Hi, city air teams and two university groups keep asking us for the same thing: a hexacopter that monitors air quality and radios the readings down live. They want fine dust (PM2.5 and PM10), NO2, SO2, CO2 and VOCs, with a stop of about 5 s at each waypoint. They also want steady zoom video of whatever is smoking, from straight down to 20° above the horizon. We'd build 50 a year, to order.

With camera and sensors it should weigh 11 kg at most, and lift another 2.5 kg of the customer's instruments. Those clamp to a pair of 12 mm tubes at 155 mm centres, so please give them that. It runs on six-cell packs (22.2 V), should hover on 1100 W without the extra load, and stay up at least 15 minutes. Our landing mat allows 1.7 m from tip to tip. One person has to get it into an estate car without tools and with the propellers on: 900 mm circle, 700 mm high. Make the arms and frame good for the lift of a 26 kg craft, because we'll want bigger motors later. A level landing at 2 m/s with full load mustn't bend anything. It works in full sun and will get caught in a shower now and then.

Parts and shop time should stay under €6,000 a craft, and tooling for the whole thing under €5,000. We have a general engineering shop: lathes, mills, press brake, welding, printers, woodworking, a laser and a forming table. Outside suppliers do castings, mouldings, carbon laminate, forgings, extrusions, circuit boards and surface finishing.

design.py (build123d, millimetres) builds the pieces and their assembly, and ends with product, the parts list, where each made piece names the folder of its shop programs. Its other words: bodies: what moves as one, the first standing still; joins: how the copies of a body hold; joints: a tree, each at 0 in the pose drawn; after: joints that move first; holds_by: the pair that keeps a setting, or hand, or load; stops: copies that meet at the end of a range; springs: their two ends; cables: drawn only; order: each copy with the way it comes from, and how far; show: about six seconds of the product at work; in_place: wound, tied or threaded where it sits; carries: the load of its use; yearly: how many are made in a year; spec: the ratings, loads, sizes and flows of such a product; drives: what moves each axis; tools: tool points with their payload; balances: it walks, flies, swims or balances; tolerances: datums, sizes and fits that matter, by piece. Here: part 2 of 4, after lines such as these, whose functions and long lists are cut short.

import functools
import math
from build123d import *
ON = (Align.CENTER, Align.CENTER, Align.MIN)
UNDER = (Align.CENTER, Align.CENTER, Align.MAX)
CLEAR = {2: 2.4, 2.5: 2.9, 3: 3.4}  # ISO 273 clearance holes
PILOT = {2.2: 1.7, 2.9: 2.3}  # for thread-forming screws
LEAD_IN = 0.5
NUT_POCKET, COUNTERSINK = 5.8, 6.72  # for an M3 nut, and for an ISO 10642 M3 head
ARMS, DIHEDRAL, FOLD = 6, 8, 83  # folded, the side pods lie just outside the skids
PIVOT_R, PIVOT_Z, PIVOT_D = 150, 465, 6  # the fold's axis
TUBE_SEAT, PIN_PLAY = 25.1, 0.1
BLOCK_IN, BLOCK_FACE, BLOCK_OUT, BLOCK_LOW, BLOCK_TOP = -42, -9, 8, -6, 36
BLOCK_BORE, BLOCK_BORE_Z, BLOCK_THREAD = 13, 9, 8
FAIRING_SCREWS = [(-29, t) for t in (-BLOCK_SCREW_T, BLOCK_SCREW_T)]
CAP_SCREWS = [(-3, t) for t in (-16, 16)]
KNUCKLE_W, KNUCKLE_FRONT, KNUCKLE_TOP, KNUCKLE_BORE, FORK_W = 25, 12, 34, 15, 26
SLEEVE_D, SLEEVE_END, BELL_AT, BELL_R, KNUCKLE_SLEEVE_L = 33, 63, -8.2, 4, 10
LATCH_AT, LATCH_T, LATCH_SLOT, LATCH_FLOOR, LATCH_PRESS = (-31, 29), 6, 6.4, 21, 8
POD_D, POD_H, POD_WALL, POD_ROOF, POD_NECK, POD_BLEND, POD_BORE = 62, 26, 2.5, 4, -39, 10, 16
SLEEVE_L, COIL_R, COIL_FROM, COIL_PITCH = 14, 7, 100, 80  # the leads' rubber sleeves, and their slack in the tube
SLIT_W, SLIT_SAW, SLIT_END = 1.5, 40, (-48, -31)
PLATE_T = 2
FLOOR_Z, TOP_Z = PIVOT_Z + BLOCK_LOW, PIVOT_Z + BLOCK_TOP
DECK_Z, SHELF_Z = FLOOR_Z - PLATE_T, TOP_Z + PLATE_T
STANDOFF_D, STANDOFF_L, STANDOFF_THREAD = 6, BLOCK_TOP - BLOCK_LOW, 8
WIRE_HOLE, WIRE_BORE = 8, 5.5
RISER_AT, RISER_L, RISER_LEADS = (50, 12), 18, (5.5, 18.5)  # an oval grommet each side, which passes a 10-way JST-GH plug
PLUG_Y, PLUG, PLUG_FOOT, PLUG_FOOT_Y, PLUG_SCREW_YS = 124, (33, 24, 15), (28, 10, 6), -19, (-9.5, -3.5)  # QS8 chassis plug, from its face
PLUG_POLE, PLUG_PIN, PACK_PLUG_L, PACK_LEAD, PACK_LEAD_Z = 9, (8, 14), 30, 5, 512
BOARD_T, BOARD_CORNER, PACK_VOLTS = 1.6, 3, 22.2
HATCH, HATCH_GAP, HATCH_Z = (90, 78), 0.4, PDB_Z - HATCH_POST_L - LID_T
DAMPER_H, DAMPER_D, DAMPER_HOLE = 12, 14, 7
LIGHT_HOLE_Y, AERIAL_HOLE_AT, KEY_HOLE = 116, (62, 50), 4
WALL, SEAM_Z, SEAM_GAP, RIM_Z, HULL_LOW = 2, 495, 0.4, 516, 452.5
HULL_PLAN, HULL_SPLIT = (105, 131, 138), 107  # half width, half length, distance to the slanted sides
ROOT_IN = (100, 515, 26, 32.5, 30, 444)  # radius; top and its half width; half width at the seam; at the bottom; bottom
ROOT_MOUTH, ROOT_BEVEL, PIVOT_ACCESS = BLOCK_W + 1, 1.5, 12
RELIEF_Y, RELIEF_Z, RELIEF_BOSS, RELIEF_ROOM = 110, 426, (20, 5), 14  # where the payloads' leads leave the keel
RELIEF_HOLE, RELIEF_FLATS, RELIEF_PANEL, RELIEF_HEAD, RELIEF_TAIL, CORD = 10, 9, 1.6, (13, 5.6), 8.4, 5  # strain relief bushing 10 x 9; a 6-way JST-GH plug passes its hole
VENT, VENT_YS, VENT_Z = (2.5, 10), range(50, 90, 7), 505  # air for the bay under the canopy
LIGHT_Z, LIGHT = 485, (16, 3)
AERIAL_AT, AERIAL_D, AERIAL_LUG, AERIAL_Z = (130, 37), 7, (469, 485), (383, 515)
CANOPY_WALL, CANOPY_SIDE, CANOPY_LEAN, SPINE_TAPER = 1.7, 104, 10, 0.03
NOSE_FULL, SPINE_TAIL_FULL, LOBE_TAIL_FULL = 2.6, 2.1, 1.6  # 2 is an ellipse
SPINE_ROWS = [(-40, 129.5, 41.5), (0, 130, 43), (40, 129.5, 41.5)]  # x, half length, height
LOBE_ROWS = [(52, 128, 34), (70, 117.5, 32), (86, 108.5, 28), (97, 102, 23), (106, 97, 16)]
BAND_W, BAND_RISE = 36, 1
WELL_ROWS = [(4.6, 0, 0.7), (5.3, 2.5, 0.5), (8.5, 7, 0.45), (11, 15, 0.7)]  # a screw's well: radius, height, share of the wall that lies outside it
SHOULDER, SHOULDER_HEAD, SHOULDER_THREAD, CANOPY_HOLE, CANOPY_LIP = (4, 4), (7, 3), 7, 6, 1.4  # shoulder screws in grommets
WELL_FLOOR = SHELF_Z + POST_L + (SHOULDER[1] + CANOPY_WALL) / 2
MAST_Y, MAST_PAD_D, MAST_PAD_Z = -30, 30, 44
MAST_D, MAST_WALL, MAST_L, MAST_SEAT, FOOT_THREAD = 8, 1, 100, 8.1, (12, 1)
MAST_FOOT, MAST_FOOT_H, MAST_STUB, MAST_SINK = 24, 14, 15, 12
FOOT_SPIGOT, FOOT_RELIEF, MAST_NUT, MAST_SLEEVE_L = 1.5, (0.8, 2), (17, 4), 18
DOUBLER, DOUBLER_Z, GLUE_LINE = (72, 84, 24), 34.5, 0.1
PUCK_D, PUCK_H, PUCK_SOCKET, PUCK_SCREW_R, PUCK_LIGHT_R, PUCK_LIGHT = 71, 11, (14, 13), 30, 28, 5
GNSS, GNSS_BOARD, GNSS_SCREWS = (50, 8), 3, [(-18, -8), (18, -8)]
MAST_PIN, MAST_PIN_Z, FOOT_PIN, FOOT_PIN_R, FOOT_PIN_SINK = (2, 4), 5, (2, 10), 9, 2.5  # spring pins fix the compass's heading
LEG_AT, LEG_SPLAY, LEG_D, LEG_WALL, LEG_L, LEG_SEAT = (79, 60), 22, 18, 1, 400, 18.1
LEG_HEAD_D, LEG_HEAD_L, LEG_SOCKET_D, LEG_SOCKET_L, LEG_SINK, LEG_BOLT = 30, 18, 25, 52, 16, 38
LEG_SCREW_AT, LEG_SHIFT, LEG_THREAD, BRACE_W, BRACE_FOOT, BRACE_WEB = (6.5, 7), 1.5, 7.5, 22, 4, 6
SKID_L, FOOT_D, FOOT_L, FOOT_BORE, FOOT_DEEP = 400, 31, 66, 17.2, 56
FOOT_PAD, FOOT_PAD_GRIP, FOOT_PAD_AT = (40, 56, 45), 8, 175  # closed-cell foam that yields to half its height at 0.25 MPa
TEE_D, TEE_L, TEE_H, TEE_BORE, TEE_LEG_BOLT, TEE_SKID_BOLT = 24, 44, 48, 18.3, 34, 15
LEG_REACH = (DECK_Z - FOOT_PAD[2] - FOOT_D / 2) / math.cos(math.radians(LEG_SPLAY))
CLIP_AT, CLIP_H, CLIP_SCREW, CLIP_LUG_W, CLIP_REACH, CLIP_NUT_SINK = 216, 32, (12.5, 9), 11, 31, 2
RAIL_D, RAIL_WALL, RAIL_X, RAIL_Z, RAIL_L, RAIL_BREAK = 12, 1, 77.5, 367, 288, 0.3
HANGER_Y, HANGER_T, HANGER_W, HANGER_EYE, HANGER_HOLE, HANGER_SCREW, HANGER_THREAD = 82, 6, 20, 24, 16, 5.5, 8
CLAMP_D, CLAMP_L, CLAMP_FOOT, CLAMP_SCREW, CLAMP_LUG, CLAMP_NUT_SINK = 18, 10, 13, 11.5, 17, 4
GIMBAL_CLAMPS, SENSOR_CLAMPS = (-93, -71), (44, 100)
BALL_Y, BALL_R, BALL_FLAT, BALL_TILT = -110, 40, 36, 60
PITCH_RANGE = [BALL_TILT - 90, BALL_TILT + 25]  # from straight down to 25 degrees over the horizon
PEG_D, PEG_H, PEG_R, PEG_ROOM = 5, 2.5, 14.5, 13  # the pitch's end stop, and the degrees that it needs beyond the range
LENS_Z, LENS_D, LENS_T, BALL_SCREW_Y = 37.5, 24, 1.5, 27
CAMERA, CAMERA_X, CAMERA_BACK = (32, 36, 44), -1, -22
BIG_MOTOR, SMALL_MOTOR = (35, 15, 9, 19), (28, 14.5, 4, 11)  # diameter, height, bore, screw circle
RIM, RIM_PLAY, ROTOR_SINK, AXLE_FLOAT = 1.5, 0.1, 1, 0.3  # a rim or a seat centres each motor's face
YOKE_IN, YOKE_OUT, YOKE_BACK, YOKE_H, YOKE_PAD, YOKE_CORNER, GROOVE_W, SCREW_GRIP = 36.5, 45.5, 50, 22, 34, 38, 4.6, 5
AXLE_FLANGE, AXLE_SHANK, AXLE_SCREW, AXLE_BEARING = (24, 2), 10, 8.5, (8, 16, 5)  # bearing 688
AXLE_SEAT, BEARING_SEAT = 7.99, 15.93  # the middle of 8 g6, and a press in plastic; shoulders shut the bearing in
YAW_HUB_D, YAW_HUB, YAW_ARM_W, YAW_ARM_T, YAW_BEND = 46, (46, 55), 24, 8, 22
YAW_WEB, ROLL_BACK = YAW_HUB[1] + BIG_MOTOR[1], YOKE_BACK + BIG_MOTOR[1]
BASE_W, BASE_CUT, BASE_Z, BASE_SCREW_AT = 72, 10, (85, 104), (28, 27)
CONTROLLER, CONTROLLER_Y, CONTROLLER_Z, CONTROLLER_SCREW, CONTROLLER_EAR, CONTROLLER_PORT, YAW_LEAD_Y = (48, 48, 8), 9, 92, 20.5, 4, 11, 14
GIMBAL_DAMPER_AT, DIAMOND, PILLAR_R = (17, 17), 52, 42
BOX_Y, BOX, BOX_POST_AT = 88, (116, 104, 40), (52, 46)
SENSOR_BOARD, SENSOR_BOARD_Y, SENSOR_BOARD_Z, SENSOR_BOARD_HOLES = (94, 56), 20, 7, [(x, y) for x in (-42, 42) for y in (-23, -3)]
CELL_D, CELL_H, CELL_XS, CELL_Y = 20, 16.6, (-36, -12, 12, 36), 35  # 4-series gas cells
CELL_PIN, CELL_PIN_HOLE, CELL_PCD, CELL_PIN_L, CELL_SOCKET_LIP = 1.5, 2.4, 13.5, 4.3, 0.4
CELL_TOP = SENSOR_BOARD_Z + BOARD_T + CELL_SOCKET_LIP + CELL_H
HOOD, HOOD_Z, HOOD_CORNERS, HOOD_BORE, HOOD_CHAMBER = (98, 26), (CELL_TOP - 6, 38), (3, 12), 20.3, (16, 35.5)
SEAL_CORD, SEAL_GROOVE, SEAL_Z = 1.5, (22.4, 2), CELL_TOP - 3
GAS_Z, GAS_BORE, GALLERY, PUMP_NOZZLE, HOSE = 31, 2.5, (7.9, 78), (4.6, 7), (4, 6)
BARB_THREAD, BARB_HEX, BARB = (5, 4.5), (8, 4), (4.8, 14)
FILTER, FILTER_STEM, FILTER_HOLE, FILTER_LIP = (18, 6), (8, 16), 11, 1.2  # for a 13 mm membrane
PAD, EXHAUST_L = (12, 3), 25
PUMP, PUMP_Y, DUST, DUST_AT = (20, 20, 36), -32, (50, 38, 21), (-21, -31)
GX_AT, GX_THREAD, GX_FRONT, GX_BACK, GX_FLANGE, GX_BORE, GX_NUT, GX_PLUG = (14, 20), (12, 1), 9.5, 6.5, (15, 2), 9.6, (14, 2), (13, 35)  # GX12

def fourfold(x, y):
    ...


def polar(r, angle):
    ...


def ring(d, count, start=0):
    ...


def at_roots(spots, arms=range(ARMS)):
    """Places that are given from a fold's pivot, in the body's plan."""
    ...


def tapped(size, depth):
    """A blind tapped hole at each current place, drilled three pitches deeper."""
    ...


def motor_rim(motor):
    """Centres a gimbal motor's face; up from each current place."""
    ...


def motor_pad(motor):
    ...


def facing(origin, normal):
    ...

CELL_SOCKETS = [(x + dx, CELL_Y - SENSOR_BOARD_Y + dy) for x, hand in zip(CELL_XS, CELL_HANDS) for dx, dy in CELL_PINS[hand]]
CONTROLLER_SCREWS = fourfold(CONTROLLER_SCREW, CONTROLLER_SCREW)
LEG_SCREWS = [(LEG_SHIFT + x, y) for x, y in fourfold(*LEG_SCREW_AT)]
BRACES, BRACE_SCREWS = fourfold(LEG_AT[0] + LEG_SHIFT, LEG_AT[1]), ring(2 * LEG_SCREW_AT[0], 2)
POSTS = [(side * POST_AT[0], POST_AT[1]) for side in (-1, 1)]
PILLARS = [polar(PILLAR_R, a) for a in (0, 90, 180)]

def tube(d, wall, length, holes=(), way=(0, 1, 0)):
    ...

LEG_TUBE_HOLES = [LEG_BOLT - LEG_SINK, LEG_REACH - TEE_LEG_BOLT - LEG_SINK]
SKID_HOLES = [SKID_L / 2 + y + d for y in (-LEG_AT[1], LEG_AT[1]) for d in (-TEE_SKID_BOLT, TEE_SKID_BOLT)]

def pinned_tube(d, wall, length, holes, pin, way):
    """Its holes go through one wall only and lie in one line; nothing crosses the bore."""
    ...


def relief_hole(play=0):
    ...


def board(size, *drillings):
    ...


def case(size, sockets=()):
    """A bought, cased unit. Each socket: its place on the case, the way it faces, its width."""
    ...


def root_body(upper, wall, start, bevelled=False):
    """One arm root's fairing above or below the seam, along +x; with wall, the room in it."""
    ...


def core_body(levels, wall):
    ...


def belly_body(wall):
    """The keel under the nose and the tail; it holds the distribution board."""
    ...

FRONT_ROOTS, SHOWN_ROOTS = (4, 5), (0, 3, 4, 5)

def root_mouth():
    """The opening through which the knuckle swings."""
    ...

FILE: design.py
@functools.cache
def lower_shell():
    top = SEAM_Z - SEAM_GAP / 2
    with BuildPart() as shell:
        for wall, mode in ((0, Mode.ADD), (WALL, Mode.SUBTRACT)):
            add(core_body([(HULL_LOW + wall, 5.5 - wall), (DECK_Z, 2), (top + bool(wall), 0)], wall), mode=mode)
            add(belly_body(wall), mode=mode)
            for k in SHOWN_ROOTS:
                add(root_body(False, wall, 118 if k in FRONT_ROOTS else 44), rotation=(0, 0, 360 / ARMS * k), mode=mode)
        for k in SHOWN_ROOTS:
            add(root_mouth(), rotation=(0, 0, 360 / ARMS * k), mode=Mode.SUBTRACT)
        with Locations([Rot(0, 0, 360 / ARMS * k) * facing((PIVOT_R, 0, PIVOT_Z), (0, 1, 0)) for k in FRONT_ROOTS]):
            Cylinder(PIVOT_ACCESS / 2, 2 * ROOT_IN[3], mode=Mode.SUBTRACT)  # an arm's pin comes out here
        with Locations([(x, y, DECK_Z) for x, y in at_roots(FAIRING_SCREWS, SHOWN_ROOTS)]):
            Cylinder(5, 7.5, align=UNDER)
            Hole(CLEAR[3] / 2)
            with Locations((0, 0, -3.5)):
                Cylinder(3.2, 20, align=UNDER, mode=Mode.SUBTRACT)
    return shell.part


@functools.cache
def upper_shell():
    low = SEAM_Z + SEAM_GAP / 2
    with BuildPart() as shell:
        for wall, mode in ((0, Mode.ADD), (WALL, Mode.SUBTRACT)):
            add(core_body([(low - bool(wall), 0), (RIM_Z - SEAM_GAP / 2 - wall, 0.5)], wall), mode=mode)
            for k in SHOWN_ROOTS:
                add(root_body(True, wall, 118 if k in FRONT_ROOTS else 96, k in FRONT_ROOTS), rotation=(0, 0, 360 / ARMS * k), mode=mode)
        add(core_body([(RIM_Z - 1, 4.6), (RIM_Z + 1.5, 6.4)], 0))  # lip that locates the canopy
        add(core_body([(RIM_Z - 5, 7.6), (RIM_Z + 5, 7.6)], 0), mode=Mode.SUBTRACT)
        for k in SHOWN_ROOTS:
            add(root_mouth(), rotation=(0, 0, 360 / ARMS * k), mode=Mode.SUBTRACT)
        with Locations([(x, y, TOP_Z) for x, y in at_roots(CAP_SCREWS, SHOWN_ROOTS)]):
            Cylinder(3.8, 9.5, align=ON)
            Hole(CLEAR[2.5] / 2)
            with Locations((0, 0, 6)):
                Cylinder(2.5, 20, align=ON, mode=Mode.SUBTRACT)
        with BuildSketch(Plane.XY.offset(TOP_Z)):
            with PolarLocations(PIVOT_R - 4.5, ARMS):
                RectangleRounded(15, LATCH_SLOT + 0.6, 1)  # for the latch's button
        extrude(amount=20, mode=Mode.SUBTRACT)
    return shell.part


def hull_half(shell):
    """The nose half, from which the tail half differs only at the pack's plug. The shells are split to fit the printer"""
    with BuildPart() as half:
        add(shell)
        with Locations((0, -0.1, SEAM_Z)):
            Box(2 * HULL_SPLIT - 0.4, 200, 200, align=(Align.CENTER, Align.MAX, Align.CENTER), mode=Mode.INTERSECT)
    return half.part


def side_root(shell):
    with BuildPart() as root:
        add(shell)
        split(bisect_by=Plane.YZ.offset(HULL_SPLIT))
    return root.part


@functools.cache
def make_lower_hull():
    with BuildPart() as hull:
        add(hull_half(lower_shell()))
        with BuildSketch(Plane.XY.offset(FLOOR_Z)):
            with Locations([(x, -LEG_AT[1]) for x in (-LEG_AT[0] - 1, LEG_AT[0] + 1)]):
                RectangleRounded(LEG_HEAD_D + 6, LEG_HEAD_D + 2, 12)
            with Locations([(x, -HANGER_Y) for x in (-RAIL_X, RAIL_X)]):
                RectangleRounded(HANGER_W + 2, HANGER_T + 2, 1)
            RectangleRounded(*HATCH, BOARD_CORNER)
        extrude(amount=-50, mode=Mode.SUBTRACT)
        with Locations((0, -RELIEF_Y, RELIEF_Z)):
            Cylinder(RELIEF_BOSS[0] / 2, RELIEF_BOSS[1], align=ON)
            with Locations((0, 0, RELIEF_PANEL)):
                Cylinder(RELIEF_ROOM / 2, RELIEF_BOSS[1], align=ON, mode=Mode.SUBTRACT)
        extrude(Pos(0, -RELIEF_Y, RELIEF_Z) * relief_hole(), RELIEF_PANEL, mode=Mode.SUBTRACT)
        with Locations((0, -HULL_PLAN[1], LIGHT_Z)):
            Box(LIGHT[0] + 0.4, 10, LIGHT[1] + 0.4, mode=Mode.SUBTRACT)
            with Locations((0, 1.5, 0)):
                Box(LIGHT[0] + 8, 2.5, LIGHT[1] + 6, align=(Align.CENTER, Align.MIN, Align.CENTER))
                Box(LIGHT[0] + 0.4, 10, LIGHT[1] + 0.4, mode=Mode.SUBTRACT)
    return hull.part


def make_lower_tail():
    with BuildPart() as hull:
        add(make_lower_hull())
        with BuildSketch(Plane.XZ.offset(PLUG_Y)):
            with Locations((0, FLOOR_Z + PLUG[2] / 2)):
                RectangleRounded(PLUG[0] + 2, PLUG[2] + 2, 1)  # for the pack's plug
        extrude(amount=PACK_PLUG_L, mode=Mode.SUBTRACT)
    return hull.part


@functools.cache
def make_upper_hull():
    with BuildPart() as hull:
        add(hull_half(upper_shell()))
        with BuildSketch(Plane.YZ):
            with Locations([(-y, VENT_Z) for y in VENT_YS]):
                SlotOverall(VENT[1], VENT[0], rotation=90)
        extrude(amount=HULL_SPLIT, both=True, mode=Mode.SUBTRACT)
    return hull.part


def make_upper_tail():
    with BuildPart() as hull:
        add(make_upper_hull())
        with BuildSketch(Plane.XZ.offset(LIGHT_HOLE_Y)):
            with Locations((0, PACK_LEAD_Z - PACK_LEAD / 2 - 1)):
                RectangleRounded(2 * PLUG_POLE + PACK_LEAD + 2, 20, 3, align=(Align.CENTER, Align.MIN))  # the pack's lead is laid in here
        extrude(amount=PACK_PLUG_L, mode=Mode.SUBTRACT)
    return hull.part


def make_side_cap():
    return side_root(upper_shell())


def make_right_fairing():
    with BuildPart() as fairing:
        add(side_root(lower_shell()))
        with BuildSketch(Plane.XY.offset(AERIAL_LUG[0])):
            with Locations(AERIAL_AT):
                Circle(AERIAL_D / 2 + WALL)
                Rectangle(AERIAL_D + 2 * WALL, 11.5, align=(Align.CENTER, Align.MAX))
                Circle(AERIAL_D / 2 + 0.1, mode=Mode.SUBTRACT)
        extrude(amount=AERIAL_LUG[1] - AERIAL_LUG[0])
        with Locations(facing((*AERIAL_AT, sum(AERIAL_LUG) / 2), (0, 1, 0))):
            Cylinder(2, 15, align=UNDER, mode=Mode.SUBTRACT)  # for the aerial's lead
    return fairing.part


def make_left_fairing():
    with BuildPart() as fairing:
        add(mirror(make_right_fairing(), Plane.YZ, mode=Mode.PRIVATE))
    return fairing.part


def make_aerial():
    with BuildPart() as aerial:
        with BuildSketch(Plane.XZ):
            (low, top), (foot, collar), r = AERIAL_Z, AERIAL_LUG, AERIAL_D / 2
            Polygon((0, low), (1.5, low), (2.2, low + 2), (2.2, foot - 8), (r, foot - 2), (r, collar), (r + 0.8, collar), (r + 0.8, collar + 3), (r, collar + 4), (r, top - 1.5), (r - 1.5, top), (0, top), align=None)
        revolve(axis=Axis.Z)
    return aerial.part


def make_status_light():
    with BuildPart() as light:
        Box(LIGHT[0] + 6, 3, LIGHT[1] + 4, align=(Align.CENTER, Align.MIN, Align.CENTER))
        Box(LIGHT[0], 3.8, LIGHT[1], align=(Align.CENTER, Align.MAX, Align.CENTER))
    return light.part


def arch(x, half, high, tail_full, wall_y, wall_z, taper=0):
    """The canopy's section across x: full over the nose, sloping off to the tail, and leaning in from the rim."""
    def skin(t):
        c, s = polar(1, t)
        full = tail_full if t < 90 else NOSE_FULL
        rise = abs(s) ** (2 / full) if 0 < t < 180 else 0
        return Vector(0, (half - 0.07 * high * rise) * math.copysign(abs(c) ** (2 / full), c), high * rise)
    def point(t):
        p, along = skin(t), (skin(min(t + 12, 180)) - skin(max(t - 12, 0))).normalized()
        y, z = (p.Y - wall_y * along.Z, p.Z + wall_z * along.Y) if p.Z else (p.Y - (1.15 if p.Y > 0 else -1) * wall_y, 0)
        return x - taper * y, y, z
    points = [point(t) for t in (0, 16, 30, 44, 58, 73, 90, 102, 118, 136, 152, 165, 174, 180)]
    return Wire([Edge.make_spline(points), Edge.make_line(points[-1], points[0])])


@functools.cache
def canopy_body(wall=0):
    """The canopy as one solid; with wall, the room under it, which is the forming tool's shape."""
    steep = lambda i: 1 + 0.3 * (i / (len(LOBE_ROWS) - 1)) ** 2
    lobe = lambda rise: [arch(x - 0.3 * wall * (i == 0), half + rise, high + rise, LOBE_TAIL_FULL, 1.15 * wall, steep(i) * wall) for i, (x, half, high) in enumerate(LOBE_ROWS)]
    spine = [arch(x * (1 - wall / 120), half, high, SPINE_TAIL_FULL, wall, wall, SPINE_TAPER * x / SPINE_ROWS[-1][0]) for x, half, high in SPINE_ROWS]
    flank = spine[-1].moved(Pos(0, 0, -0.5))
    with BuildPart() as band:
        add(Solid.make_loft(lobe(BAND_RISE)))
        add(Solid.make_loft([flank, lobe(BAND_RISE)[0]], ruled=True))
        with BuildSketch(Plane.YZ):
            Trapezoid(BAND_W + 14 - wall, 60, 77, align=(Align.CENTER, Align.MIN))
        extrude(amount=120, mode=Mode.INTERSECT)
    with BuildPart() as sides:
        add(Solid.make_loft(lobe(0)))
        add(band.part)
        add(Solid.make_loft([spine[-1], lobe(0)[0]], ruled=True))
        split(bisect_by=Plane((CANOPY_SIDE - wall, 0, 0), z_dir=(1, 0, math.tan(math.radians(CANOPY_LEAN)))), keep=Keep.BOTTOM)
        mirror(about=Plane.YZ)
    with BuildPart() as well:
        with BuildSketch(Plane.XZ):
            Polygon((0, 0), *[(r + share * wall, z) for r, z, share in WELL_ROWS], (0, WELL_ROWS[-1][1]), align=None)
        revolve(axis=Axis.Z)
    with BuildPart() as body:
        add(Solid.make_loft(spine))
        add(sides.part)
        with Locations((0, MAST_Y, MAST_PAD_Z - wall)):
            Cone(MAST_PAD_D / 2 + 3 - wall / 2, MAST_PAD_D / 2 - wall / 2, 5, align=UNDER)
        with Locations([(x, y, WELL_FLOOR - RIM_Z - wall) for x, y in POSTS]):
            add(well.part, mode=Mode.SUBTRACT)
    return body.part


def make_canopy():
    with BuildPart() as canopy:
        add(canopy_body())
        add(canopy_body(CANOPY_WALL), mode=Mode.SUBTRACT)
        with Locations(POSTS):
            Hole(CANOPY_HOLE / 2)
        with Locations((0, MAST_Y)):
            Hole(FOOT_THREAD[0] / 2 + 0.05)
            with Locations((0, FOOT_PIN_R)):
                Hole((FOOT_PIN[0] + PIN_PLAY) / 2)
    return canopy.part


def make_canopy_screw():
    """Its shoulder goes tight on the post; only the grommet, which also keeps it from shaking loose, presses on the plastic."""
    (d, length), (head, high) = SHOULDER, SHOULDER_HEAD
    with BuildPart() as screw:
        with BuildSketch(Plane.XZ):
            Polygon((0, -SHOULDER_THREAD), (1.2, -SHOULDER_THREAD), (3 / 2, 0.3 - SHOULDER_THREAD), (3 / 2, -1.5), (1.1, -1.5), (1.1, 0), (d / 2, 0), (d / 2, length), (head / 2, length),
                    (head / 2, length + high - 0.3), (head / 2 - 0.3, length + high), (0, length + high), align=None)
        revolve(axis=Axis.Z)
        with BuildSketch(Plane.XY.offset(length + high)):
            RegularPolygon(1, 6, major_radius=False)
        extrude(amount=-high / 2, mode=Mode.SUBTRACT)
    return screw.part


# ---- Mast and puck ----

FOOT_CONE = [(MAST_FOOT / 2, 2), (7, 5), (5.5, MAST_FOOT_H)]


def make_mast_foot():
    with BuildPart() as foot:
        with BuildSketch(Plane.XZ):
            stub, (deep, wide) = FOOT_THREAD[0] / 2, FOOT_RELIEF
            Polygon((0, -MAST_STUB), (stub - deep, -MAST_STUB), (stub, deep - MAST_STUB), (stub, -FOOT_SPIGOT - wide), (stub - deep, -FOOT_SPIGOT - wide),
                    (stub - deep, -FOOT_SPIGOT), (stub, -FOOT_SPIGOT), (stub, 0), (MAST_FOOT / 2, 0), *FOOT_CONE, (0, MAST_FOOT_H), align=None)
        revolve(axis=Axis.Z)
        with Locations((0, 0, MAST_FOOT_H)):
            Hole(MAST_SEAT / 2, MAST_SINK)
            Hole(MAST_D / 2 - MAST_WALL)
        with Locations(facing((0, 0, MAST_PIN_Z), (0, 1, 0))):
            Cylinder(MAST_PIN[0] / 2, MAST_FOOT, align=ON, mode=Mode.SUBTRACT)
        with Locations((0, FOOT_PIN_R)):
            Cylinder(FOOT_PIN[0] / 2, FOOT_PIN_SINK, align=ON, mode=Mode.SUBTRACT)
    return foot.part


def make_mast_doubler():
    """Bonded under the canopy's spine; it leads a knock on the mast out to the spine's ridges"""
    with BuildPart() as doubler:
        with BuildSketch(Plane.XY.offset(DOUBLER_Z)):
            with Locations((0, MAST_Y)):
                RectangleRounded(*DOUBLER)
        extrude(amount=MAST_PAD_Z - DOUBLER_Z)
        with Locations((0, 0, -GLUE_LINE)):
            add(canopy_body(CANOPY_WALL), mode=Mode.INTERSECT)
        with Locations((0, MAST_Y, DOUBLER_Z)):
            Cylinder(MAST_FOOT / 2, MAST_PAD_Z - CANOPY_WALL - DOUBLER_Z, align=ON)  # the nut clamps through this, not through glue
            Hole(FOOT_THREAD[0] / 2 + 0.25)
            with Locations((0, FOOT_PIN_R)):
                Hole((FOOT_PIN[0] + PIN_PLAY) / 2)
    return doubler.part


def panel_nut(flats, thick, thread):
    with BuildPart() as nut:
        with BuildSketch():
            RegularPolygon(flats / 2, 6, major_radius=False)
        extrude(amount=thick)
        Hole(thread / 2)
    return nut.part


def make_mast_nut():
    return panel_nut(*MAST_NUT, FOOT_THREAD[0])


MAST_HOLES = [MAST_PIN_Z - MAST_FOOT_H + MAST_SINK, MAST_L - PUCK_SOCKET[1] / 2]


def make_mast():
    return pinned_tube(MAST_D, MAST_WALL, MAST_L, MAST_HOLES, MAST_PIN[0], (0, 1, 0))


PUCK_SCREWS = ring(2 * PUCK_SCREW_R, 3, 90)


def make_puck_base():
    with BuildPart() as base:
        Cylinder(PUCK_D / 2, WALL, align=ON)
        chamfer(base.edges().sort_by(Axis.Z)[0], 1.4)
        Cone(PUCK_SOCKET[0] / 2 - 1, PUCK_SOCKET[0] / 2 + 1, PUCK_SOCKET[1], align=UNDER)
        Cylinder(MAST_SEAT / 2, PUCK_SOCKET[1], align=UNDER, mode=Mode.SUBTRACT)
        Hole(MAST_D / 2 - MAST_WALL)
        with Locations(PUCK_SCREWS, GNSS_SCREWS):
            Hole(CLEAR[2] / 2)
        with Locations(facing((0, 0, -PUCK_SOCKET[1] / 2), (0, 1, 0))):
            Cylinder(MAST_PIN[0] / 2, PUCK_SOCKET[0], align=ON, mode=Mode.SUBTRACT)
    return base.part


def make_puck_cover():
    with BuildPart() as cover:
        Cylinder(PUCK_D / 2, PUCK_H, align=ON)
        fillet(cover.edges().sort_by(Axis.Z)[-1], 4)
        with BuildSketch():
            Circle(PUCK_D / 2 - WALL)
            with Locations(PUCK_SCREWS):
                Circle(3.8, mode=Mode.SUBTRACT)
        extrude(amount=PUCK_H - WALL - 0.5, mode=Mode.SUBTRACT)
        with Locations(PUCK_SCREWS):
            Cylinder(PILOT[2.2] / 2, 9, align=ON, mode=Mode.SUBTRACT)
        with Locations(ring(2 * PUCK_LIGHT_R, 2)):
            Hole(PUCK_LIGHT / 2 + 0.05)
    return cover.part


def make_light_pipe():
    with BuildPart() as pipe:
        Cylinder(PUCK_LIGHT / 2, 5, align=UNDER)
    return pipe.part


def make_safety_button():
    """Part of the receiver; it stands through the cover, where a finger reaches it with the canopy on."""
    with BuildPart() as button:
        Cylinder(PUCK_LIGHT / 2 - 0.25, PUCK_H - GNSS_BOARD + 1, align=ON)
        fillet(button.edges().sort_by(Axis.Z)[-1], 0.5)
    return button.part


def make_gnss_receiver():
    with BuildPart() as unit:
        Cylinder(GNSS[0] / 2, GNSS_BOARD, align=ON)
        Box(25, 25, GNSS[1], align=ON)  # patch aerial
        Box(2 * PUCK_LIGHT_R + 5, 6, GNSS_BOARD, align=ON)  # ears for the lamp and the button
        with Locations(GNSS_SCREWS):
            Hole(2 / 2)
    return unit.part


# ---- Landing gear and rails ----

def make_leg_socket():
    """Along the leg, which leaves toward -z; the slanted top lies under the bottom plate."""
    top = Plane.XY.rotated((0, LEG_SPLAY, 0))
    with BuildPart() as socket:
        with BuildSketch(Plane.XZ):
            head, r = LEG_HEAD_D / 2, LEG_SOCKET_D / 2
            Polygon((0, 10), (head, 10), (head, -LEG_HEAD_L), (r, r - head - LEG_HEAD_L), (r, LEAD_IN - LEG_SOCKET_L), (r - LEAD_IN, -LEG_SOCKET_L), (LEG_SEAT / 2 + LEAD_IN, -LEG_SOCKET_L),
                    (LEG_SEAT / 2, LEAD_IN - LEG_SOCKET_L), (LEG_SEAT / 2, -LEG_SINK), (0, -LEG_SINK), align=None)
        revolve(axis=Axis.Z)
        split(bisect_by=top, keep=Keep.BOTTOM)
        with Locations(top), Locations(LEG_SCREWS):
            tapped(3, LEG_THREAD)
        with Locations(facing((0, -LEG_SOCKET_D / 2, -LEG_BOLT), (0, -1, 0))):
            Hole(3 / 2)
            CounterSinkHole(CLEAR[3] / 2, COUNTERSINK / 2, LEG_SOCKET_D / 2, 90)
    return socket.part


def brace_plan():
    with BuildSketch() as plan:
        RectangleRounded(BRACE_W, BRACE_W, 2)
    return plan.sketch


def make_leg_brace():
    """Stands over a leg's socket, and shares the leg's bending between the two plates"""
    with BuildPart() as brace:
        extrude(brace_plan(), BRACE_FOOT)
        Box(BRACE_W, BRACE_WEB, STANDOFF_L, align=ON)
        with Locations(fourfold(*LEG_SCREW_AT)):
            Hole(CLEAR[3] / 2)
        with Locations([(x, y, STANDOFF_L) for x, y in BRACE_SCREWS]):
            tapped(3, STANDOFF_THREAD)
    return brace.part


def make_leg():
    return tube(LEG_D, LEG_WALL, LEG_L, LEG_TUBE_HOLES)


def make_skid():
    return tube(LEG_D, LEG_WALL, SKID_L, SKID_HOLES, (1, 0, 0))


TEE_BOLTS = [facing((0, 0, TEE_LEG_BOLT), (0, -1, 0))] + [facing((0, y, 0), (1, 0, 0)) for y in (-TEE_SKID_BOLT, TEE_SKID_BOLT)]


def make_tee():
    with BuildPart() as tee:
        Cylinder(TEE_D / 2, TEE_L, rotation=(90, 0, 0))
        with Locations((0, 0, 3)):
            Cylinder(TEE_D / 2 - 0.2, TEE_H - 3, align=ON)
        with BuildSketch(Plane.YZ):
            Polygon((-TEE_L / 2 + 1, 10), (TEE_L / 2 - 1, 10), (10, 28), (-10, 28), align=None)
        extrude(amount=2, both=True)  # gussets
        with Locations(TEE_BOLTS):
            Cylinder(4, TEE_D + 1)
            Cylinder(CLEAR[3] / 2, TEE_D + 2, mode=Mode.SUBTRACT)
        Cylinder(TEE_BORE / 2, TEE_L + 2, rotation=(90, 0, 0), mode=Mode.SUBTRACT)
        with Locations((0, 0, LEG_REACH - LEG_SINK - LEG_L)):
            Cylinder(TEE_BORE / 2, TEE_H, align=ON, mode=Mode.SUBTRACT)
        with Locations((0, 0, TEE_H)):
            Cone(TEE_BORE / 2, TEE_BORE / 2 + LEAD_IN, LEAD_IN, align=UNDER, mode=Mode.SUBTRACT)
    return tee.part


def make_foot():
    with BuildPart() as foot:
        Cylinder(FOOT_D / 2, FOOT_L, align=ON)
        chamfer(foot.edges().sort_by(Axis.Z)[-1], 6)
        chamfer(foot.edges().sort_by(Axis.Z)[0], 2.5)
        Cylinder(FOOT_BORE / 2, FOOT_DEEP, align=ON, mode=Mode.SUBTRACT)
    return foot.part


def make_foot_pad():
    """Foam, glued under a rubber foot, which lies in its groove; it takes up a hard landing. Drawn about the skid's axis."""
    wide, long, high = FOOT_PAD
    with BuildPart() as pad:
        with Locations((0, 0, -FOOT_D / 2 - high)):
            Box(wide, long, high + FOOT_PAD_GRIP, align=ON)
        fillet(pad.edges().filter_by(Axis.Z), 4)
        Cylinder(FOOT_D / 2, 2 * long, rotation=(90, 0, 0), mode=Mode.SUBTRACT)
    return pad.part


CLIP_SCREWS = [facing((CLIP_SCREW[0], 0, z), (0, -1, 0)) for z in (-CLIP_SCREW[1], CLIP_SCREW[1])]


def make_leg_clip():
    """A slit collar with an upright eye, for a sampling hose or a further aerial."""
    with BuildPart() as clip:
        with BuildSketch(Plane.XY.rotated((0, LEG_SPLAY, 0))):
            with Locations((-CLIP_REACH / 2, 0)):
                SlotOverall(CLIP_REACH, 15)
            with Locations((7.5 - CLIP_REACH, 0)):
                Circle(4, mode=Mode.SUBTRACT)
        extrude(amount=13, both=True)
        with BuildSketch():
            Circle(TEE_D / 2)
            Rectangle(CLIP_SCREW[0] + 5, CLIP_LUG_W, align=(Align.MIN, Align.CENTER))
        extrude(amount=CLIP_H / 2, both=True)
        with BuildSketch():
            Circle(LEG_D / 2)
            Rectangle(30, SLIT_W, align=(Align.MIN, Align.CENTER))
        extrude(amount=CLIP_H, both=True, mode=Mode.SUBTRACT)
        with Locations(CLIP_SCREWS):
            Hole(CLEAR[3] / 2)
            with Locations((0, 0, CLIP_LUG_W / 2)):
                Cylinder(3.4, 10, align=ON, mode=Mode.SUBTRACT)
        with BuildSketch(*[Plane(place).offset(CLIP_NUT_SINK - CLIP_LUG_W / 2) for place in CLIP_SCREWS]):
            RegularPolygon(NUT_POCKET / 2, 6, major_radius=False)
        extrude(amount=-10, mode=Mode.SUBTRACT)
    return clip.part


def make_hanger():
    with BuildPart() as hanger:
        with BuildSketch() as outline:
            Circle(HANGER_EYE / 2)
            Rectangle(HANGER_W, DECK_Z - RAIL_Z, align=(Align.CENTER, Align.MIN))
            fillet(outline.vertices().filter_by(lambda v: 1 < v.Y < HANGER_EYE), 30)
            Circle(HANGER_HOLE / 2, mode=Mode.SUBTRACT)
        extrude(amount=HANGER_T)
        with Locations([facing((x, DECK_Z - RAIL_Z, HANGER_T / 2), (0, 1, 0)) for x in (-HANGER_SCREW, HANGER_SCREW)]):
            tapped(3, HANGER_THREAD)
    return hanger.part


def grommet(hole, bore, panel, lip):
    with BuildPart() as rubber:
        Cylinder(hole / 2, panel)
        with Locations((0, 0, -(panel + lip) / 2), (0, 0, (panel + lip) / 2)):
            Cylinder(hole / 2 + 1, lip)
        Hole(bore / 2)
    return rubber.part


def make_rail_ring():
    return grommet(HANGER_HOLE, RAIL_D - 0.5, HANGER_T, 2)


def make_wire_grommet():
    return grommet(WIRE_HOLE, WIRE_BORE, PLATE_T, 1.2)


def make_canopy_grommet():
    return grommet(CANOPY_HOLE, SHOULDER[0], CANOPY_WALL, CANOPY_LIP)


def make_riser_grommet():
    straight = RISER_L - WIRE_HOLE
    with BuildPart() as rubber:
        for width, half, mode in ((WIRE_HOLE + 2, PLATE_T / 2 + 1.2, Mode.ADD), (WIRE_HOLE + 4, PLATE_T / 2, Mode.SUBTRACT), (WIRE_HOLE, PLATE_T / 2, Mode.ADD), (WIRE_BORE, WIRE_HOLE, Mode.SUBTRACT)):
            with BuildSketch():
                SlotCenterToCenter(straight, width, rotation=90)
            extrude(amount=half, both=True, mode=mode)
    return rubber.part


def sleeve(hole, length=SLEEVE_L):
    """Rubber, with a collar; it is squeezed into a bore and keeps the leads off its edges."""
    with BuildPart() as rubber:
        Cylinder(hole / 2 + 0.15, length, align=ON)
        Cylinder(hole / 2 + 1, 1, align=UNDER)
        Hole(hole / 2 - 1)
    return rubber.part


def make_root_sleeve():
    return sleeve(BLOCK_BORE, BLOCK_FACE - BLOCK_IN)


def make_pod_sleeve():
    return sleeve(POD_BORE)


def make_knuckle_sleeve():
    return sleeve(KNUCKLE_BORE, KNUCKLE_SLEEVE_L)


def make_mast_sleeve():
    """Slit, so that it goes round the lead after the plug has passed."""
    with BuildPart() as rubber:
        add(sleeve(MAST_D - 2 * MAST_WALL, MAST_SLEEVE_L))
        Box(MAST_D, 0.2, 3 * MAST_SLEEVE_L, align=(Align.MIN, Align.CENTER, Align.CENTER), mode=Mode.SUBTRACT)
    return rubber.part


def make_rail():
    """Both ends lie open to the hand, and are chamfered inside and out."""
    with BuildPart() as rail:
        add(tube(RAIL_D, RAIL_WALL, RAIL_L))
        chamfer(rail.edges().filter_by(GeomType.CIRCLE), RAIL_BREAK)
    return rail.part


def make_rail_clamp():
    """One screw from below holds the plate on and draws the slit shut."""
    with BuildPart() as clamp:
        with BuildSketch(Plane.XZ):
            Circle(CLAMP_D / 2)
            Polygon((-CLAMP_LUG, -CLAMP_FOOT), (-2, -CLAMP_FOOT), (0, -CLAMP_D / 2), (0, CLAMP_D / 2), (-CLAMP_LUG, CLAMP_D / 2), align=None)
            Circle(RAIL_D / 2, mode=Mode.SUBTRACT)
            Rectangle(30, SLIT_W, align=(Align.MAX, Align.CENTER), mode=Mode.SUBTRACT)
        extrude(amount=CLAMP_L / 2, both=True)
        with Locations((-CLAMP_SCREW, 0)):
            Hole(CLEAR[3] / 2)
        with BuildSketch(Plane.XY.offset(CLAMP_D / 2)):
            with Locations((-CLAMP_SCREW, 0)):
                RegularPolygon(NUT_POCKET / 2, 6, major_radius=False)
        extrude(amount=-CLAMP_NUT_SINK, mode=Mode.SUBTRACT)
    return clamp.part


def clamp_holes(ys):
    return [(s * (RAIL_X - CLAMP_SCREW), y) for y in ys for s in (1, -1)]


# ---- Gimbal ----

def make_gimbal_plate():
    """Spans the rails; drawn about the yaw axis."""
    with BuildPart() as plate:
        with BuildSketch() as outline:
            half = [(31, -40), (46, -24), (46, -17), (RAIL_X, -17), (RAIL_X, 22), (RAIL_X - 6, 22), (RAIL_X - 6, 47)]
            Polygon(*half, *[(-x, y) for x, y in half[::-1]], align=None)
            fillet(outline.vertices(), 2)
            Circle(YAW_HUB_D / 2 + 3, mode=Mode.SUBTRACT)
            with Locations(PILLARS, clamp_holes([y - BALL_Y for y in GIMBAL_CLAMPS])):
                Circle(CLEAR[3] / 2, mode=Mode.SUBTRACT)
            with Locations([(x, y) for x in (-54, 54) for y in (-11, -1)]):
                RectangleRounded(15, 7, 1, mode=Mode.SUBTRACT)
        extrude(amount=PLATE_T)
    return plate.part

def make_upper_damper_plate():
    with BuildPart() as plate:
        with BuildSketch() as outline:
            RegularPolygon(DIAMOND, 4)
            fillet(outline.vertices(), 5)
            RectangleRounded(26, 26, 2, rotation=45, mode=Mode.SUBTRACT)
            with Locations(fourfold(*GIMBAL_DAMPER_AT)):
                Circle(DAMPER_HOLE / 2, mode=Mode.SUBTRACT)
            with Locations(PILLARS):
                Circle(CLEAR[3] / 2, mode=Mode.SUBTRACT)
        extrude(amount=PLATE_T)
    return plate.part


def base_plan(inset=0):
    with BuildSketch() as plan:
        Rectangle(BASE_W - 2 * inset, BASE_W - 2 * inset)
        chamfer(plan.vertices(), BASE_CUT - 0.6 * inset)
        fillet(plan.vertices(), 4 - inset)
    return plan.sketch


def make_lower_damper_plate():
    """Hangs on the dampers, and is the lid of the gimbal's control box."""
    with BuildPart() as plate:
        with BuildSketch():
            add(base_plan())
            with Locations(fourfold(*GIMBAL_DAMPER_AT)):
                Circle(DAMPER_HOLE / 2, mode=Mode.SUBTRACT)
            with Locations(fourfold(*BASE_SCREW_AT)):
                Circle(CLEAR[2] / 2, mode=Mode.SUBTRACT)
        extrude(amount=PLATE_T)
    return plate.part


def motor_screws(motor):
    return ring(motor[3], 4, 45)


def make_gimbal_base():
    """The control box, and under it the neck that shrouds the yaw motor. The controller stands on bosses, clear of the leads that come up the neck."""
    low, top = BASE_Z
    with BuildPart() as base:
        extrude(Plane.XY.offset(low) * base_plan(), top - low)
        extrude(Plane.XY.offset(low + WALL) * base_plan(WALL), top - low, mode=Mode.SUBTRACT)
        with Locations([(x, y, top) for x, y in fourfold(*BASE_SCREW_AT)]):
            Cylinder(3.6, top - low - 1, align=UNDER)
            Cylinder(PILOT[2.2] / 2, 10, align=UNDER, mode=Mode.SUBTRACT)
        with Locations((0, 0, YAW_HUB[1] + 1)):
            Cylinder(YAW_HUB_D / 2, low - YAW_HUB[1] - 1, align=ON)
            Cylinder(YAW_HUB_D / 2 - 3, BIG_MOTOR[1] - 1, align=ON, mode=Mode.SUBTRACT)
        with Locations(facing((0, 0, YAW_WEB), (0, 0, -1))):
            motor_rim(BIG_MOTOR)
        with Locations((0, 0, YAW_WEB + 3)):
            Cylinder(YAW_HUB_D / 2 - 3, 20, align=ON, mode=Mode.SUBTRACT)
        Hole(BIG_MOTOR[2] / 2)
        with Locations(motor_screws(BIG_MOTOR)):
            Hole(CLEAR[2] / 2)
        with Locations((0, YAW_LEAD_Y)):
            Hole(2.5)  # for the yaw motor's lead
        with Locations([(x, y + CONTROLLER_Y, CONTROLLER_Z) for x, y in CONTROLLER_SCREWS]):
            Cylinder(3, CONTROLLER_Z - low - 1, align=UNDER)
            Cylinder(PILOT[2.2] / 2, CONTROLLER_Z - low - 0.8, align=UNDER, mode=Mode.SUBTRACT)
        with Locations((0, BASE_W / 2, CONTROLLER_Z - 1)):
            Box(2 * CONTROLLER_PORT + 12, 2 * WALL + 1, top - low, align=ON, mode=Mode.SUBTRACT)  # the cord's two plugs go in here
    return base.part


def make_gimbal_controller():
    """At the back a JST-GH socket for the supply and a narrower Pico-Clasp for data; those of the slip ring and the yaw motor underneath."""
    _, y, z = CONTROLLER
    sockets = [((side * CONTROLLER_PORT, y / 2, z / 2), (0, 1, 0), width) for side, width in ((-1, 7.5), (1, 9))] + [((0, v - CONTROLLER_Y, 0), (0, 0, -1), width) for v, width in ((0, 24), (YAW_LEAD_Y, 12))]
    with BuildPart() as unit:
        add(case(CONTROLLER, sockets))
        with Locations([(x, y, z) for x, y in CONTROLLER_SCREWS]):
            CounterBoreHole(CLEAR[2] / 2, 2.4, z - CONTROLLER_EAR)
    return unit.part


def gimbal_stator(motor):
    """Base, encoder and windings of a hollow-shaft gimbal motor."""
    d, h, bore, _ = motor
    with BuildPart() as stator:
        Cylinder(d / 2, 4.5, align=ON)
        Cylinder(d / 2 - 3, h - 4.8, align=ON)
        Hole(bore / 2 + 1.02)
        with Locations(motor_screws(motor)):
            Cylinder(2 / 2, 4, align=ON, mode=Mode.SUBTRACT)
    return stator.part


def gimbal_rotor(motor):
    d, h, bore, _ = motor
    with BuildPart() as rotor:
        with BuildSketch(Plane.XZ):
            shaft = bore / 2 + 1
            Polygon((bore / 2, 0.5), (shaft, 0.5), (shaft, h - 4.7), (d / 2 - 2.7, h - 4.7), (d / 2 - 2.7, 5), (d / 2, 5), (d / 2, h - LEAD_IN), (d / 2 - LEAD_IN, h), (bore / 2, h), align=None)
        revolve(axis=Axis.Z)
        with Locations([(x, y, h) for x, y in motor_screws(motor)]):
            Cylinder(2 / 2, 4, align=UNDER, mode=Mode.SUBTRACT)
    return rotor.part


def make_gimbal_stator():
    return gimbal_stator(BIG_MOTOR)


def make_gimbal_rotor():
    return gimbal_rotor(BIG_MOTOR)


def make_pitch_stator():
    return gimbal_stator(SMALL_MOTOR)


def make_pitch_rotor():
    return gimbal_rotor(SMALL_MOTOR)


def make_slip_ring_case():
    with BuildPart() as capsule:
        Cylinder(6.5, 2, align=ON)
        Cylinder(4.2, 10, align=UNDER)
        with Locations((0, 0, -2)):
            Cylinder(2.02, 10, align=UNDER, mode=Mode.SUBTRACT)
    return capsule.part


def make_slip_ring_rotor():
    with BuildPart() as rotor:
        with Locations((0, 0, -2.1)):
            Cylinder(2, 10, align=UNDER)
        with Locations((0, 0, -10.3)):
            Cylinder(BIG_MOTOR[2] / 2 - 0.03, 5, align=UNDER)
    return rotor.part


def yaw_arm_side(grow):
    """What lies inside the arm's inner face, grown outward."""
    with BuildSketch(Plane.YZ) as side:
        with Locations((ROLL_BACK + grow, YAW_HUB[0] + grow)):
            Rectangle(ROLL_BACK + grow, YAW_HUB[0] + grow, align=Align.MAX)
        fillet(side.vertices().group_by(Axis.X)[-1].sort_by(Axis.Y)[-1], YAW_BEND + grow)
    return side.sketch


def make_yaw_arm():
    with BuildPart() as arm:
        extrude(yaw_arm_side(YAW_ARM_T), YAW_ARM_W / 2, both=True)
        chamfer(arm.edges().filter_by(lambda e: abs(e.center().X) > 1 and e.center().Y > 1 and e.center().Z > 1), 2)
        extrude(yaw_arm_side(0), YAW_ARM_W, both=True, mode=Mode.SUBTRACT)
        with Locations((0, 0, YAW_HUB[0])):
            Cylinder(YAW_HUB_D / 2, YAW_HUB[1] - YAW_HUB[0], align=ON)
        with Locations((0, 0, YAW_HUB[1])):
            motor_rim(BIG_MOTOR)
        with Locations(facing((0, ROLL_BACK, 0), (0, 1, 0))):
            with Locations((0, 0, -RIM)):
                Cylinder(motor_pad(BIG_MOTOR), RIM + YAW_ARM_T, align=ON)
            Cylinder(BIG_MOTOR[0] / 2 + RIM_PLAY, RIM, align=UNDER, mode=Mode.SUBTRACT)
            Cylinder(BIG_MOTOR[2] / 2, 5, align=ON, mode=Mode.SUBTRACT)
            with Locations([(x, y, YAW_ARM_T) for x, y in motor_screws(BIG_MOTOR)]):
                CounterBoreHole(CLEAR[2] / 2, 2.2, YAW_ARM_T - SCREW_GRIP, YAW_ARM_T)
        extrude(yaw_arm_side(5), GROOVE_W / 2, both=True, mode=Mode.SUBTRACT)  # cable groove
        with Locations(facing((0, 0, YAW_HUB[0]), (0, 0, -1))):
            Hole(BIG_MOTOR[2] / 2, 10)
            with Locations(motor_screws(BIG_MOTOR)):
                CounterBoreHole(CLEAR[2] / 2, 2.2, YAW_HUB[1] - YAW_HUB[0] - SCREW_GRIP, 10)
    return arm.part


def yoke_plan(inset=0):
    with BuildSketch() as plan:
        Rectangle(2 * (YOKE_OUT - inset), YOKE_BACK - inset, align=(Align.CENTER, Align.MIN))
        fillet(plan.vertices().group_by(Axis.Y)[-1], YOKE_CORNER - inset)
    return plan.sketch


def make_roll_yoke():
    with BuildPart() as yoke:
        extrude(yoke_plan(), YOKE_H / 2, both=True)
        with BuildSketch():
            Circle(BALL_R + 2)
            Rectangle(2 * YOKE_IN, 200, mode=Mode.INTERSECT)
        extrude(amount=YOKE_H, both=True, mode=Mode.SUBTRACT)
        with Locations(facing((YOKE_IN, 0, 0), (1, 0, 0)), facing((-YOKE_IN, 0, 0), (-1, 0, 0))):
            Cylinder(YOKE_PAD / 2, YOKE_OUT - YOKE_IN - 1.5, align=ON)
            with Locations((0, 0, YOKE_OUT - YOKE_IN)):
                Cone(YOKE_PAD / 2, YOKE_PAD / 2 - 1.5, 1.5, align=UNDER)
        with Locations(facing((0, YOKE_BACK, 0), (0, 1, 0))):
            Cylinder(motor_pad(BIG_MOTOR), 7.5, align=UNDER)
            motor_rim(BIG_MOTOR)
            Hole(BIG_MOTOR[2] / 2, 10)
        with Locations(facing((0, YOKE_BACK - 10, 0), (0, -1, 0))), Locations(motor_screws(BIG_MOTOR)):
            CounterBoreHole(CLEAR[2] / 2, 2.2, 10 - SCREW_GRIP, 12)
        with BuildSketch():  # cable groove
            add(yoke_plan(2.4))
            Rectangle(100, 100, align=(Align.MIN, Align.MIN), mode=Mode.INTERSECT)
            Rectangle(YOKE_OUT - 2.4, GROOVE_W, align=(Align.MIN, Align.CENTER))
        extrude(amount=GROOVE_W / 2 - 0.5, both=True, mode=Mode.SUBTRACT)
        with Locations(facing((YOKE_OUT, 0, 0), (1, 0, 0))), Locations(motor_screws(SMALL_MOTOR)):
            CounterBoreHole(CLEAR[2] / 2, 2.1, YOKE_OUT - YOKE_IN - ROTOR_SINK - SCREW_GRIP, 10)
        with BuildSketch(Plane.YZ.offset(YOKE_IN)):  # the pitch rotor slides in here, to a half-round seat
            with Locations((-YOKE_PAD / 2, 0)):
                SlotCenterToCenter(YOKE_PAD, SMALL_MOTOR[0] + 2 * RIM_PLAY)
        extrude(amount=ROTOR_SINK, mode=Mode.SUBTRACT)
        with Locations(Plane((-YOKE_OUT, 0, 0), x_dir=(0, 0, 1), z_dir=(-1, 0, 0))):
            CounterBoreHole(AXLE_SHANK / 2 + AXLE_FLOAT, AXLE_FLANGE[0] / 2 + AXLE_FLOAT, AXLE_FLANGE[1], 10)
            with Locations(ring(2 * AXLE_SCREW, 2)):
                Hole(PILOT[2.2] / 2, 10)
        with BuildSketch(Plane.YZ.offset(-YOKE_IN)):  # the ball's peg runs here, so that no hand can wring the leads
            up, down = 180 - PITCH_RANGE[1] - PEG_ROOM, 180 - PITCH_RANGE[0] + PEG_ROOM
            Polygon((0, 0), *[polar(YOKE_PAD, a) for a in (up, (up + down) / 2, down)], align=None)
            Circle(PEG_R - PEG_D / 2 - 0.5, mode=Mode.SUBTRACT)
        extrude(amount=-PEG_H, mode=Mode.SUBTRACT)
    return yoke.part


BEARING_AT = YOKE_OUT - BALL_FLAT + 1
AXLE_SHOULDER = BEARING_AT - AXLE_FLOAT
AXLE_L = BEARING_AT + AXLE_BEARING[2] + 1
AXLE_HOLE = 2.2 + 2 * AXLE_FLOAT


def make_pitch_axle():
    """Slides into its bearing, and floats in the yoke until its screws go tight, last of all: it lines up with the motor's bearings by itself."""
    with BuildPart() as axle:
        Cylinder(AXLE_SEAT / 2, AXLE_L, align=ON)
        chamfer(axle.edges().sort_by(Axis.Z)[-1], LEAD_IN)
        Cylinder(AXLE_SHANK / 2, AXLE_SHOULDER, align=ON)
        Cylinder(AXLE_FLANGE[0] / 2, AXLE_FLANGE[1], align=ON)
        with Locations(ring(2 * AXLE_SCREW, 2)):
            Hole(AXLE_HOLE / 2)
    return axle.part


def bearing_ring(inside, outside):
    with BuildPart() as race:
        Cylinder(outside / 2, AXLE_BEARING[2], align=ON)
        Hole(inside / 2)
    return race.part


def make_bearing_inner():
    return bearing_ring(AXLE_BEARING[0], 10.6)


def make_bearing_outer():
    return bearing_ring(10.7, AXLE_BEARING[1])


def ball_body(wall=0):
    """The camera ball about its pitch axis x, looking along +z."""
    with BuildPart() as ball:
        Sphere(BALL_R - wall, rotation=(0, 90, 0))
        with Locations((0, 0, LENS_Z - 1.5 * wall)):
            Box(2 * (BALL_FLAT - wall), 100, 100, align=UNDER, mode=Mode.INTERSECT)
    return ball.part


BALL_SCREWS = [(CAMERA_X, y) for y in (-BALL_SCREW_Y, BALL_SCREW_Y)]
PITCH_MOTOR_X = YOKE_IN + ROTOR_SINK - SMALL_MOTOR[1]
BEARING_BOSS = (22, 7.5)


def ball_half(side):
    with BuildPart() as half:
        add(ball_body())
        add(ball_body(WALL), mode=Mode.SUBTRACT)
        Box(100, 100, 50, align=ON if side > 0 else UNDER, mode=Mode.INTERSECT)
        with Locations(facing((PITCH_MOTOR_X, 0, 0), (1, 0, 0))):
            Cylinder(SMALL_MOTOR[0] / 2 + 1, 30, align=ON, mode=Mode.SUBTRACT)
    return half.part


def make_ball_front():
    """Carries the pitch motor on a web, the bearing in a boss, and the camera on two posts."""
    with BuildPart() as inside:
        with BuildSketch(Plane.YZ.offset(PITCH_MOTOR_X)):
            Circle(motor_pad(SMALL_MOTOR))
            Rectangle(SMALL_MOTOR[0], BALL_R, align=(Align.CENTER, Align.MIN))
        extrude(amount=-3)
        with Locations(facing((PITCH_MOTOR_X, 0, 0), (1, 0, 0))):
            motor_rim(SMALL_MOTOR)
        with Locations(BALL_SCREWS):
            Cylinder(3.6, BALL_R, align=ON)
        add(ball_body(WALL / 2), mode=Mode.INTERSECT)
    with BuildPart() as shell:
        add(ball_half(1))
        add(inside.part)
        with Locations(facing((-BALL_FLAT, 0, 0), (-1, 0, 0))):
            Cylinder(BEARING_BOSS[0] / 2, BEARING_BOSS[1], align=UNDER)
            CounterBoreHole(AXLE_BEARING[1] / 2 - 0.8, BEARING_SEAT / 2, AXLE_BEARING[2] + 1, 10)
        with Locations(facing((-BALL_FLAT, *polar(PEG_R, 90 - BALL_TILT)), (-1, 0, 0))):
            Cylinder(PEG_D / 2, PEG_H, align=ON)
        with Locations(facing((PITCH_MOTOR_X, 0, 0), (1, 0, 0))):
            Hole(SMALL_MOTOR[2] / 2, 4)
            with Locations(motor_screws(SMALL_MOTOR)):
                Hole(CLEAR[2] / 2, 4)
        with Locations(facing((PITCH_MOTOR_X, 0, 10), (1, 0, 0))):
            Hole(1.5, 4)  # for the motor's lead
        with Locations(BALL_SCREWS):
            Cylinder(PILOT[2.2] / 2, 10, align=ON, mode=Mode.SUBTRACT)
        with Locations((0, 0, LENS_Z)):
            CounterBoreHole(LENS_D / 2 - 2, LENS_D / 2 + 0.2, LENS_T, 6)
    return shell.part


def make_ball_back():
    with BuildPart() as inside:
        with Locations([(x, y, -2) for x, y in BALL_SCREWS]):
            Cylinder(4, BALL_R, align=UNDER)
        add(ball_body(WALL / 2), mode=Mode.INTERSECT)
    with BuildPart() as shell:
        add(ball_half(-1))
        add(inside.part)
        with Locations(facing((-BALL_FLAT, 0, 0), (-1, 0, 0))):
            Cylinder(BEARING_BOSS[0] / 2 + 0.2, 2 * BEARING_BOSS[1], mode=Mode.SUBTRACT)
        with Locations([facing((x, y, -BALL_R), (0, 0, -1)) for x, y in BALL_SCREWS]):
            CounterBoreHole(CLEAR[2] / 2, 2.4, BALL_R - 6, BALL_R)
    return shell.part


def make_zoom_camera():
    with BuildPart() as camera:
        with Locations((CAMERA_X, 0, CAMERA_BACK)):
            Box(*CAMERA, align=ON)
        fillet(camera.edges().filter_by(Axis.Z), 3)
        Cylinder(LENS_D / 2 - 1, LENS_Z - 4, align=ON)
        with BuildSketch():
            with Locations((CAMERA_X, 0)):
                SlotCenterToCenter(2 * BALL_SCREW_Y, 8, rotation=90)
            with Locations(BALL_SCREWS):
                Circle(CLEAR[2] / 2, mode=Mode.SUBTRACT)
        extrude(amount=-2)
    return camera.part


def make_lens_window():
    with BuildPart() as window:
        Cylinder(LENS_D / 2, LENS_T, align=UNDER)
    return window.part


# ---- Air sensing unit ----

def make_sensor_tray():
    with BuildPart() as tray:
        with BuildSketch():
            RectangleRounded(2 * RAIL_X - 10, BOX[1], 4)
            RectangleRounded(84, 72, 10, mode=Mode.SUBTRACT)
            with Locations(fourfold(*BOX_POST_AT), clamp_holes([y - BOX_Y for y in SENSOR_CLAMPS])):
                Circle(CLEAR[3] / 2, mode=Mode.SUBTRACT)
        extrude(amount=PLATE_T)
    return tray.part


def make_sensor_box():
    """The filter stands out at the left, in the rotors' wash. The pump blows out in front, where the particle counter breathes through two windows."""
    front = -BOX[1] / 2
    with BuildPart() as box:
        with BuildSketch():
            RectangleRounded(*BOX[:2], 6)
        extrude(amount=BOX[2])
        with BuildSketch(Plane.XY.offset(WALL)):
            RectangleRounded(BOX[0] - 2 * WALL, BOX[1] - 2 * WALL, 4)
            with Locations(fourfold(*BOX_POST_AT)):
                Rectangle(8, 8, mode=Mode.SUBTRACT)
        extrude(amount=BOX[2], mode=Mode.SUBTRACT)
        with Locations(fourfold(*BOX_POST_AT)):
            Hole(PILOT[2.9] / 2)
        with Locations([(x, y + SENSOR_BOARD_Y, SENSOR_BOARD_Z) for x, y in SENSOR_BOARD_HOLES]):
            Cylinder(3, SENSOR_BOARD_Z - 1, align=UNDER)
            Cylinder(PILOT[2.2] / 2, SENSOR_BOARD_Z - 1, align=UNDER, mode=Mode.SUBTRACT)
        with Locations([(x, CELL_Y + 8, SENSOR_BOARD_Z) for x in (-24, 0, 24)]):
            Cylinder(2, SENSOR_BOARD_Z - 1, align=UNDER)  # carry the board under the cells
        with Locations((CELL_XS[-1], PUMP_Y, WALL)):
            Box(PUMP[0] + 4, PUMP[1] + 4, 10, align=ON)
            Box(PUMP[0] + 0.4, PUMP[1] + 0.4, 10, align=ON, mode=Mode.SUBTRACT)
        with Locations(facing((CELL_XS[-1], front, GAS_Z), (0, -1, 0))):
            Hole(HOSE[1] / 2 + 0.5, WALL)  # the exhaust hose is pushed on through this
        with Locations(facing((-BOX[0] / 2, CELL_Y, GAS_Z), (-1, 0, 0))):
            Hole(FILTER_HOLE / 2, WALL)
        with Locations(facing((GX_AT[0], front, GX_AT[1]), (0, -1, 0))):
            Hole(GX_THREAD[0] / 2 + 0.2, WALL)
        with Locations([(-BOX[0] / 2, y, SENSOR_BOARD_Z + 8) for y in (0, 5, 10)]):
            Box(6, 3, 12, mode=Mode.SUBTRACT)  # fresh air for the humidity chip
        with Locations([(DUST_AT[0] + x, front, WALL + DUST[2] / 2) for x in (-13, 13)]), GridLocations(5, 0, 3, 1):
            Box(3, 6, 12, mode=Mode.SUBTRACT)
    return box.part


def make_sensor_lid():
    with BuildPart() as lid:
        with BuildSketch(Plane.XY.offset(BOX[2])):
            RectangleRounded(*BOX[:2], 6)
            with Locations(fourfold(*BOX_POST_AT)):
                Circle(CLEAR[3] / 2, mode=Mode.SUBTRACT)
        extrude(amount=WALL)
    return lid.part


def make_lid_pad():
    """Drawn free; the lid squeezes it by a third on the hood and the pump."""
    with BuildPart() as pad:
        Cylinder(PAD[0] / 2, PAD[1], align=ON)
    return pad.part


def hood_plan():
    with BuildSketch() as plan:
        Rectangle(*HOOD)
        for row, r in zip((0, -1), HOOD_CORNERS):
            fillet(plan.vertices().group_by(Axis.Y)[row], r)
    return plan.sketch


def make_gas_hood():
    """Leads the sample over one cell after the other. Before the cells it touches only PTFE and the FKM rings; hose and pump come after them."""
    low, top = HOOD_Z
    with BuildPart() as hood:
        extrude(Plane.XY.offset(low) * hood_plan(), top - low)
        with Locations([(x, 0, low) for x in CELL_XS]):
            Cylinder(HOOD_BORE / 2, CELL_TOP - low, align=ON, mode=Mode.SUBTRACT)
            Cone(HOOD_BORE / 2 + LEAD_IN, HOOD_BORE / 2, LEAD_IN, align=ON, mode=Mode.SUBTRACT)
            Cylinder(HOOD_CHAMBER[0] / 2, HOOD_CHAMBER[1] - low, align=ON, mode=Mode.SUBTRACT)
        with Locations([(x, 0, SEAL_Z) for x in CELL_XS]):
            Cylinder(SEAL_GROOVE[0] / 2, SEAL_GROOVE[1], mode=Mode.SUBTRACT)
        with Locations(facing((-HOOD[0] / 2, 0, GAS_Z), (-1, 0, 0))):
            Hole(GALLERY[0] / 2, GALLERY[1])
        with Locations(facing((CELL_XS[-1], -HOOD[1] / 2, GAS_Z), (0, -1, 0))):
            Hole(BARB_THREAD[0] / 2, HOOD[1] / 2)
    return hood.part


def make_inlet_filter():
    """Its stem pushes into the hood from outside; the membrane isn't drawn"""
    with BuildPart() as capsule:
        Cylinder(FILTER[0] / 2, FILTER[1])
        chamfer(capsule.edges(), 2)
        Cylinder(FILTER_STEM[0] / 2, FILTER[1] + 2 * FILTER_STEM[1])
        chamfer(capsule.edges().group_by(Axis.Z)[0] + capsule.edges().group_by(Axis.Z)[-1], LEAD_IN)
        Hole(HOSE[0] / 2)
    return capsule.part


def make_filter_grommet():
    """Grips the filter's stem, and keeps rain out of the box."""
    return grommet(FILTER_HOLE, FILTER_STEM[0] - 0.5, WALL, FILTER_LIP)


def make_hose_barb():
    (thread, long), (flats, high), (barb, tail) = BARB_THREAD, BARB_HEX, BARB
    with BuildPart() as fitting:
        with BuildSketch():
            RegularPolygon(flats / 2, 6, major_radius=False)
        extrude(amount=high)
        Cylinder(thread / 2, long, align=UNDER)
        Cylinder(HOSE[0] / 2, high + 0.2 * tail, align=ON)
        with Locations([(0, 0, high + tail * (0.2 + 0.8 * i / 3)) for i in range(3)]):
            Cone(barb / 2, HOSE[0] / 2 - 0.1, 0.8 * tail / 3, align=ON)
        Hole(GAS_BORE / 2)
    return fitting.part


def make_sensor_socket():
    """The panel's back lies on z = 0; the pins aren't drawn"""
    with BuildPart() as socket:
        with Locations((0, 0, -GX_BACK)):
            Cylinder(GX_THREAD[0] / 2, GX_BACK + GX_FRONT, align=ON)
        Cylinder(GX_FLANGE[0] / 2, GX_FLANGE[1], align=UNDER)
        with Locations((0, 0, GX_FRONT)):
            Hole(GX_BORE / 2, GX_FRONT - 1)
    return socket.part


def make_sensor_nut():
    return panel_nut(*GX_NUT, GX_THREAD[0])


GX_RING_Z = WALL + GX_NUT[1] + 0.5


def make_sensor_plug():
    with BuildPart() as plug:
        with BuildSketch(Plane.XZ):
            (body, end), nose, thread, ring_r = GX_PLUG, GX_BORE / 2 - 0.15, GX_THREAD[0] / 2, GX_FLANGE[0] / 2
            Polygon((0, 1.5), (nose, 1.5), (nose, GX_FRONT), (thread, GX_FRONT), (thread, GX_RING_Z), (ring_r, GX_RING_Z), (ring_r, GX_FRONT + 4), (body / 2, GX_FRONT + 4),
                    (body / 2, end - 8), (CORD / 2 + 2, end), (0, end), align=None)
        revolve(axis=Axis.Z)
    return plug.part


def make_sensor_board():
    return board(SENSOR_BOARD, (SENSOR_BOARD_HOLES, 2.5), (CELL_SOCKETS, CELL_PIN_HOLE))


def make_cell_socket():
    """The cells bear no soldering and wear out, so they plug in."""
    with BuildPart() as socket:
        Cylinder(CELL_PIN_HOLE / 2 + 0.3, CELL_SOCKET_LIP, align=ON)
        Cylinder(CELL_PIN_HOLE / 2 - 0.05, CELL_PIN_L + 0.5, align=UNDER)
        with Locations((0, 0, CELL_SOCKET_LIP)):
            Hole(CELL_PIN / 2, CELL_PIN_L + 0.4)
    return socket.part
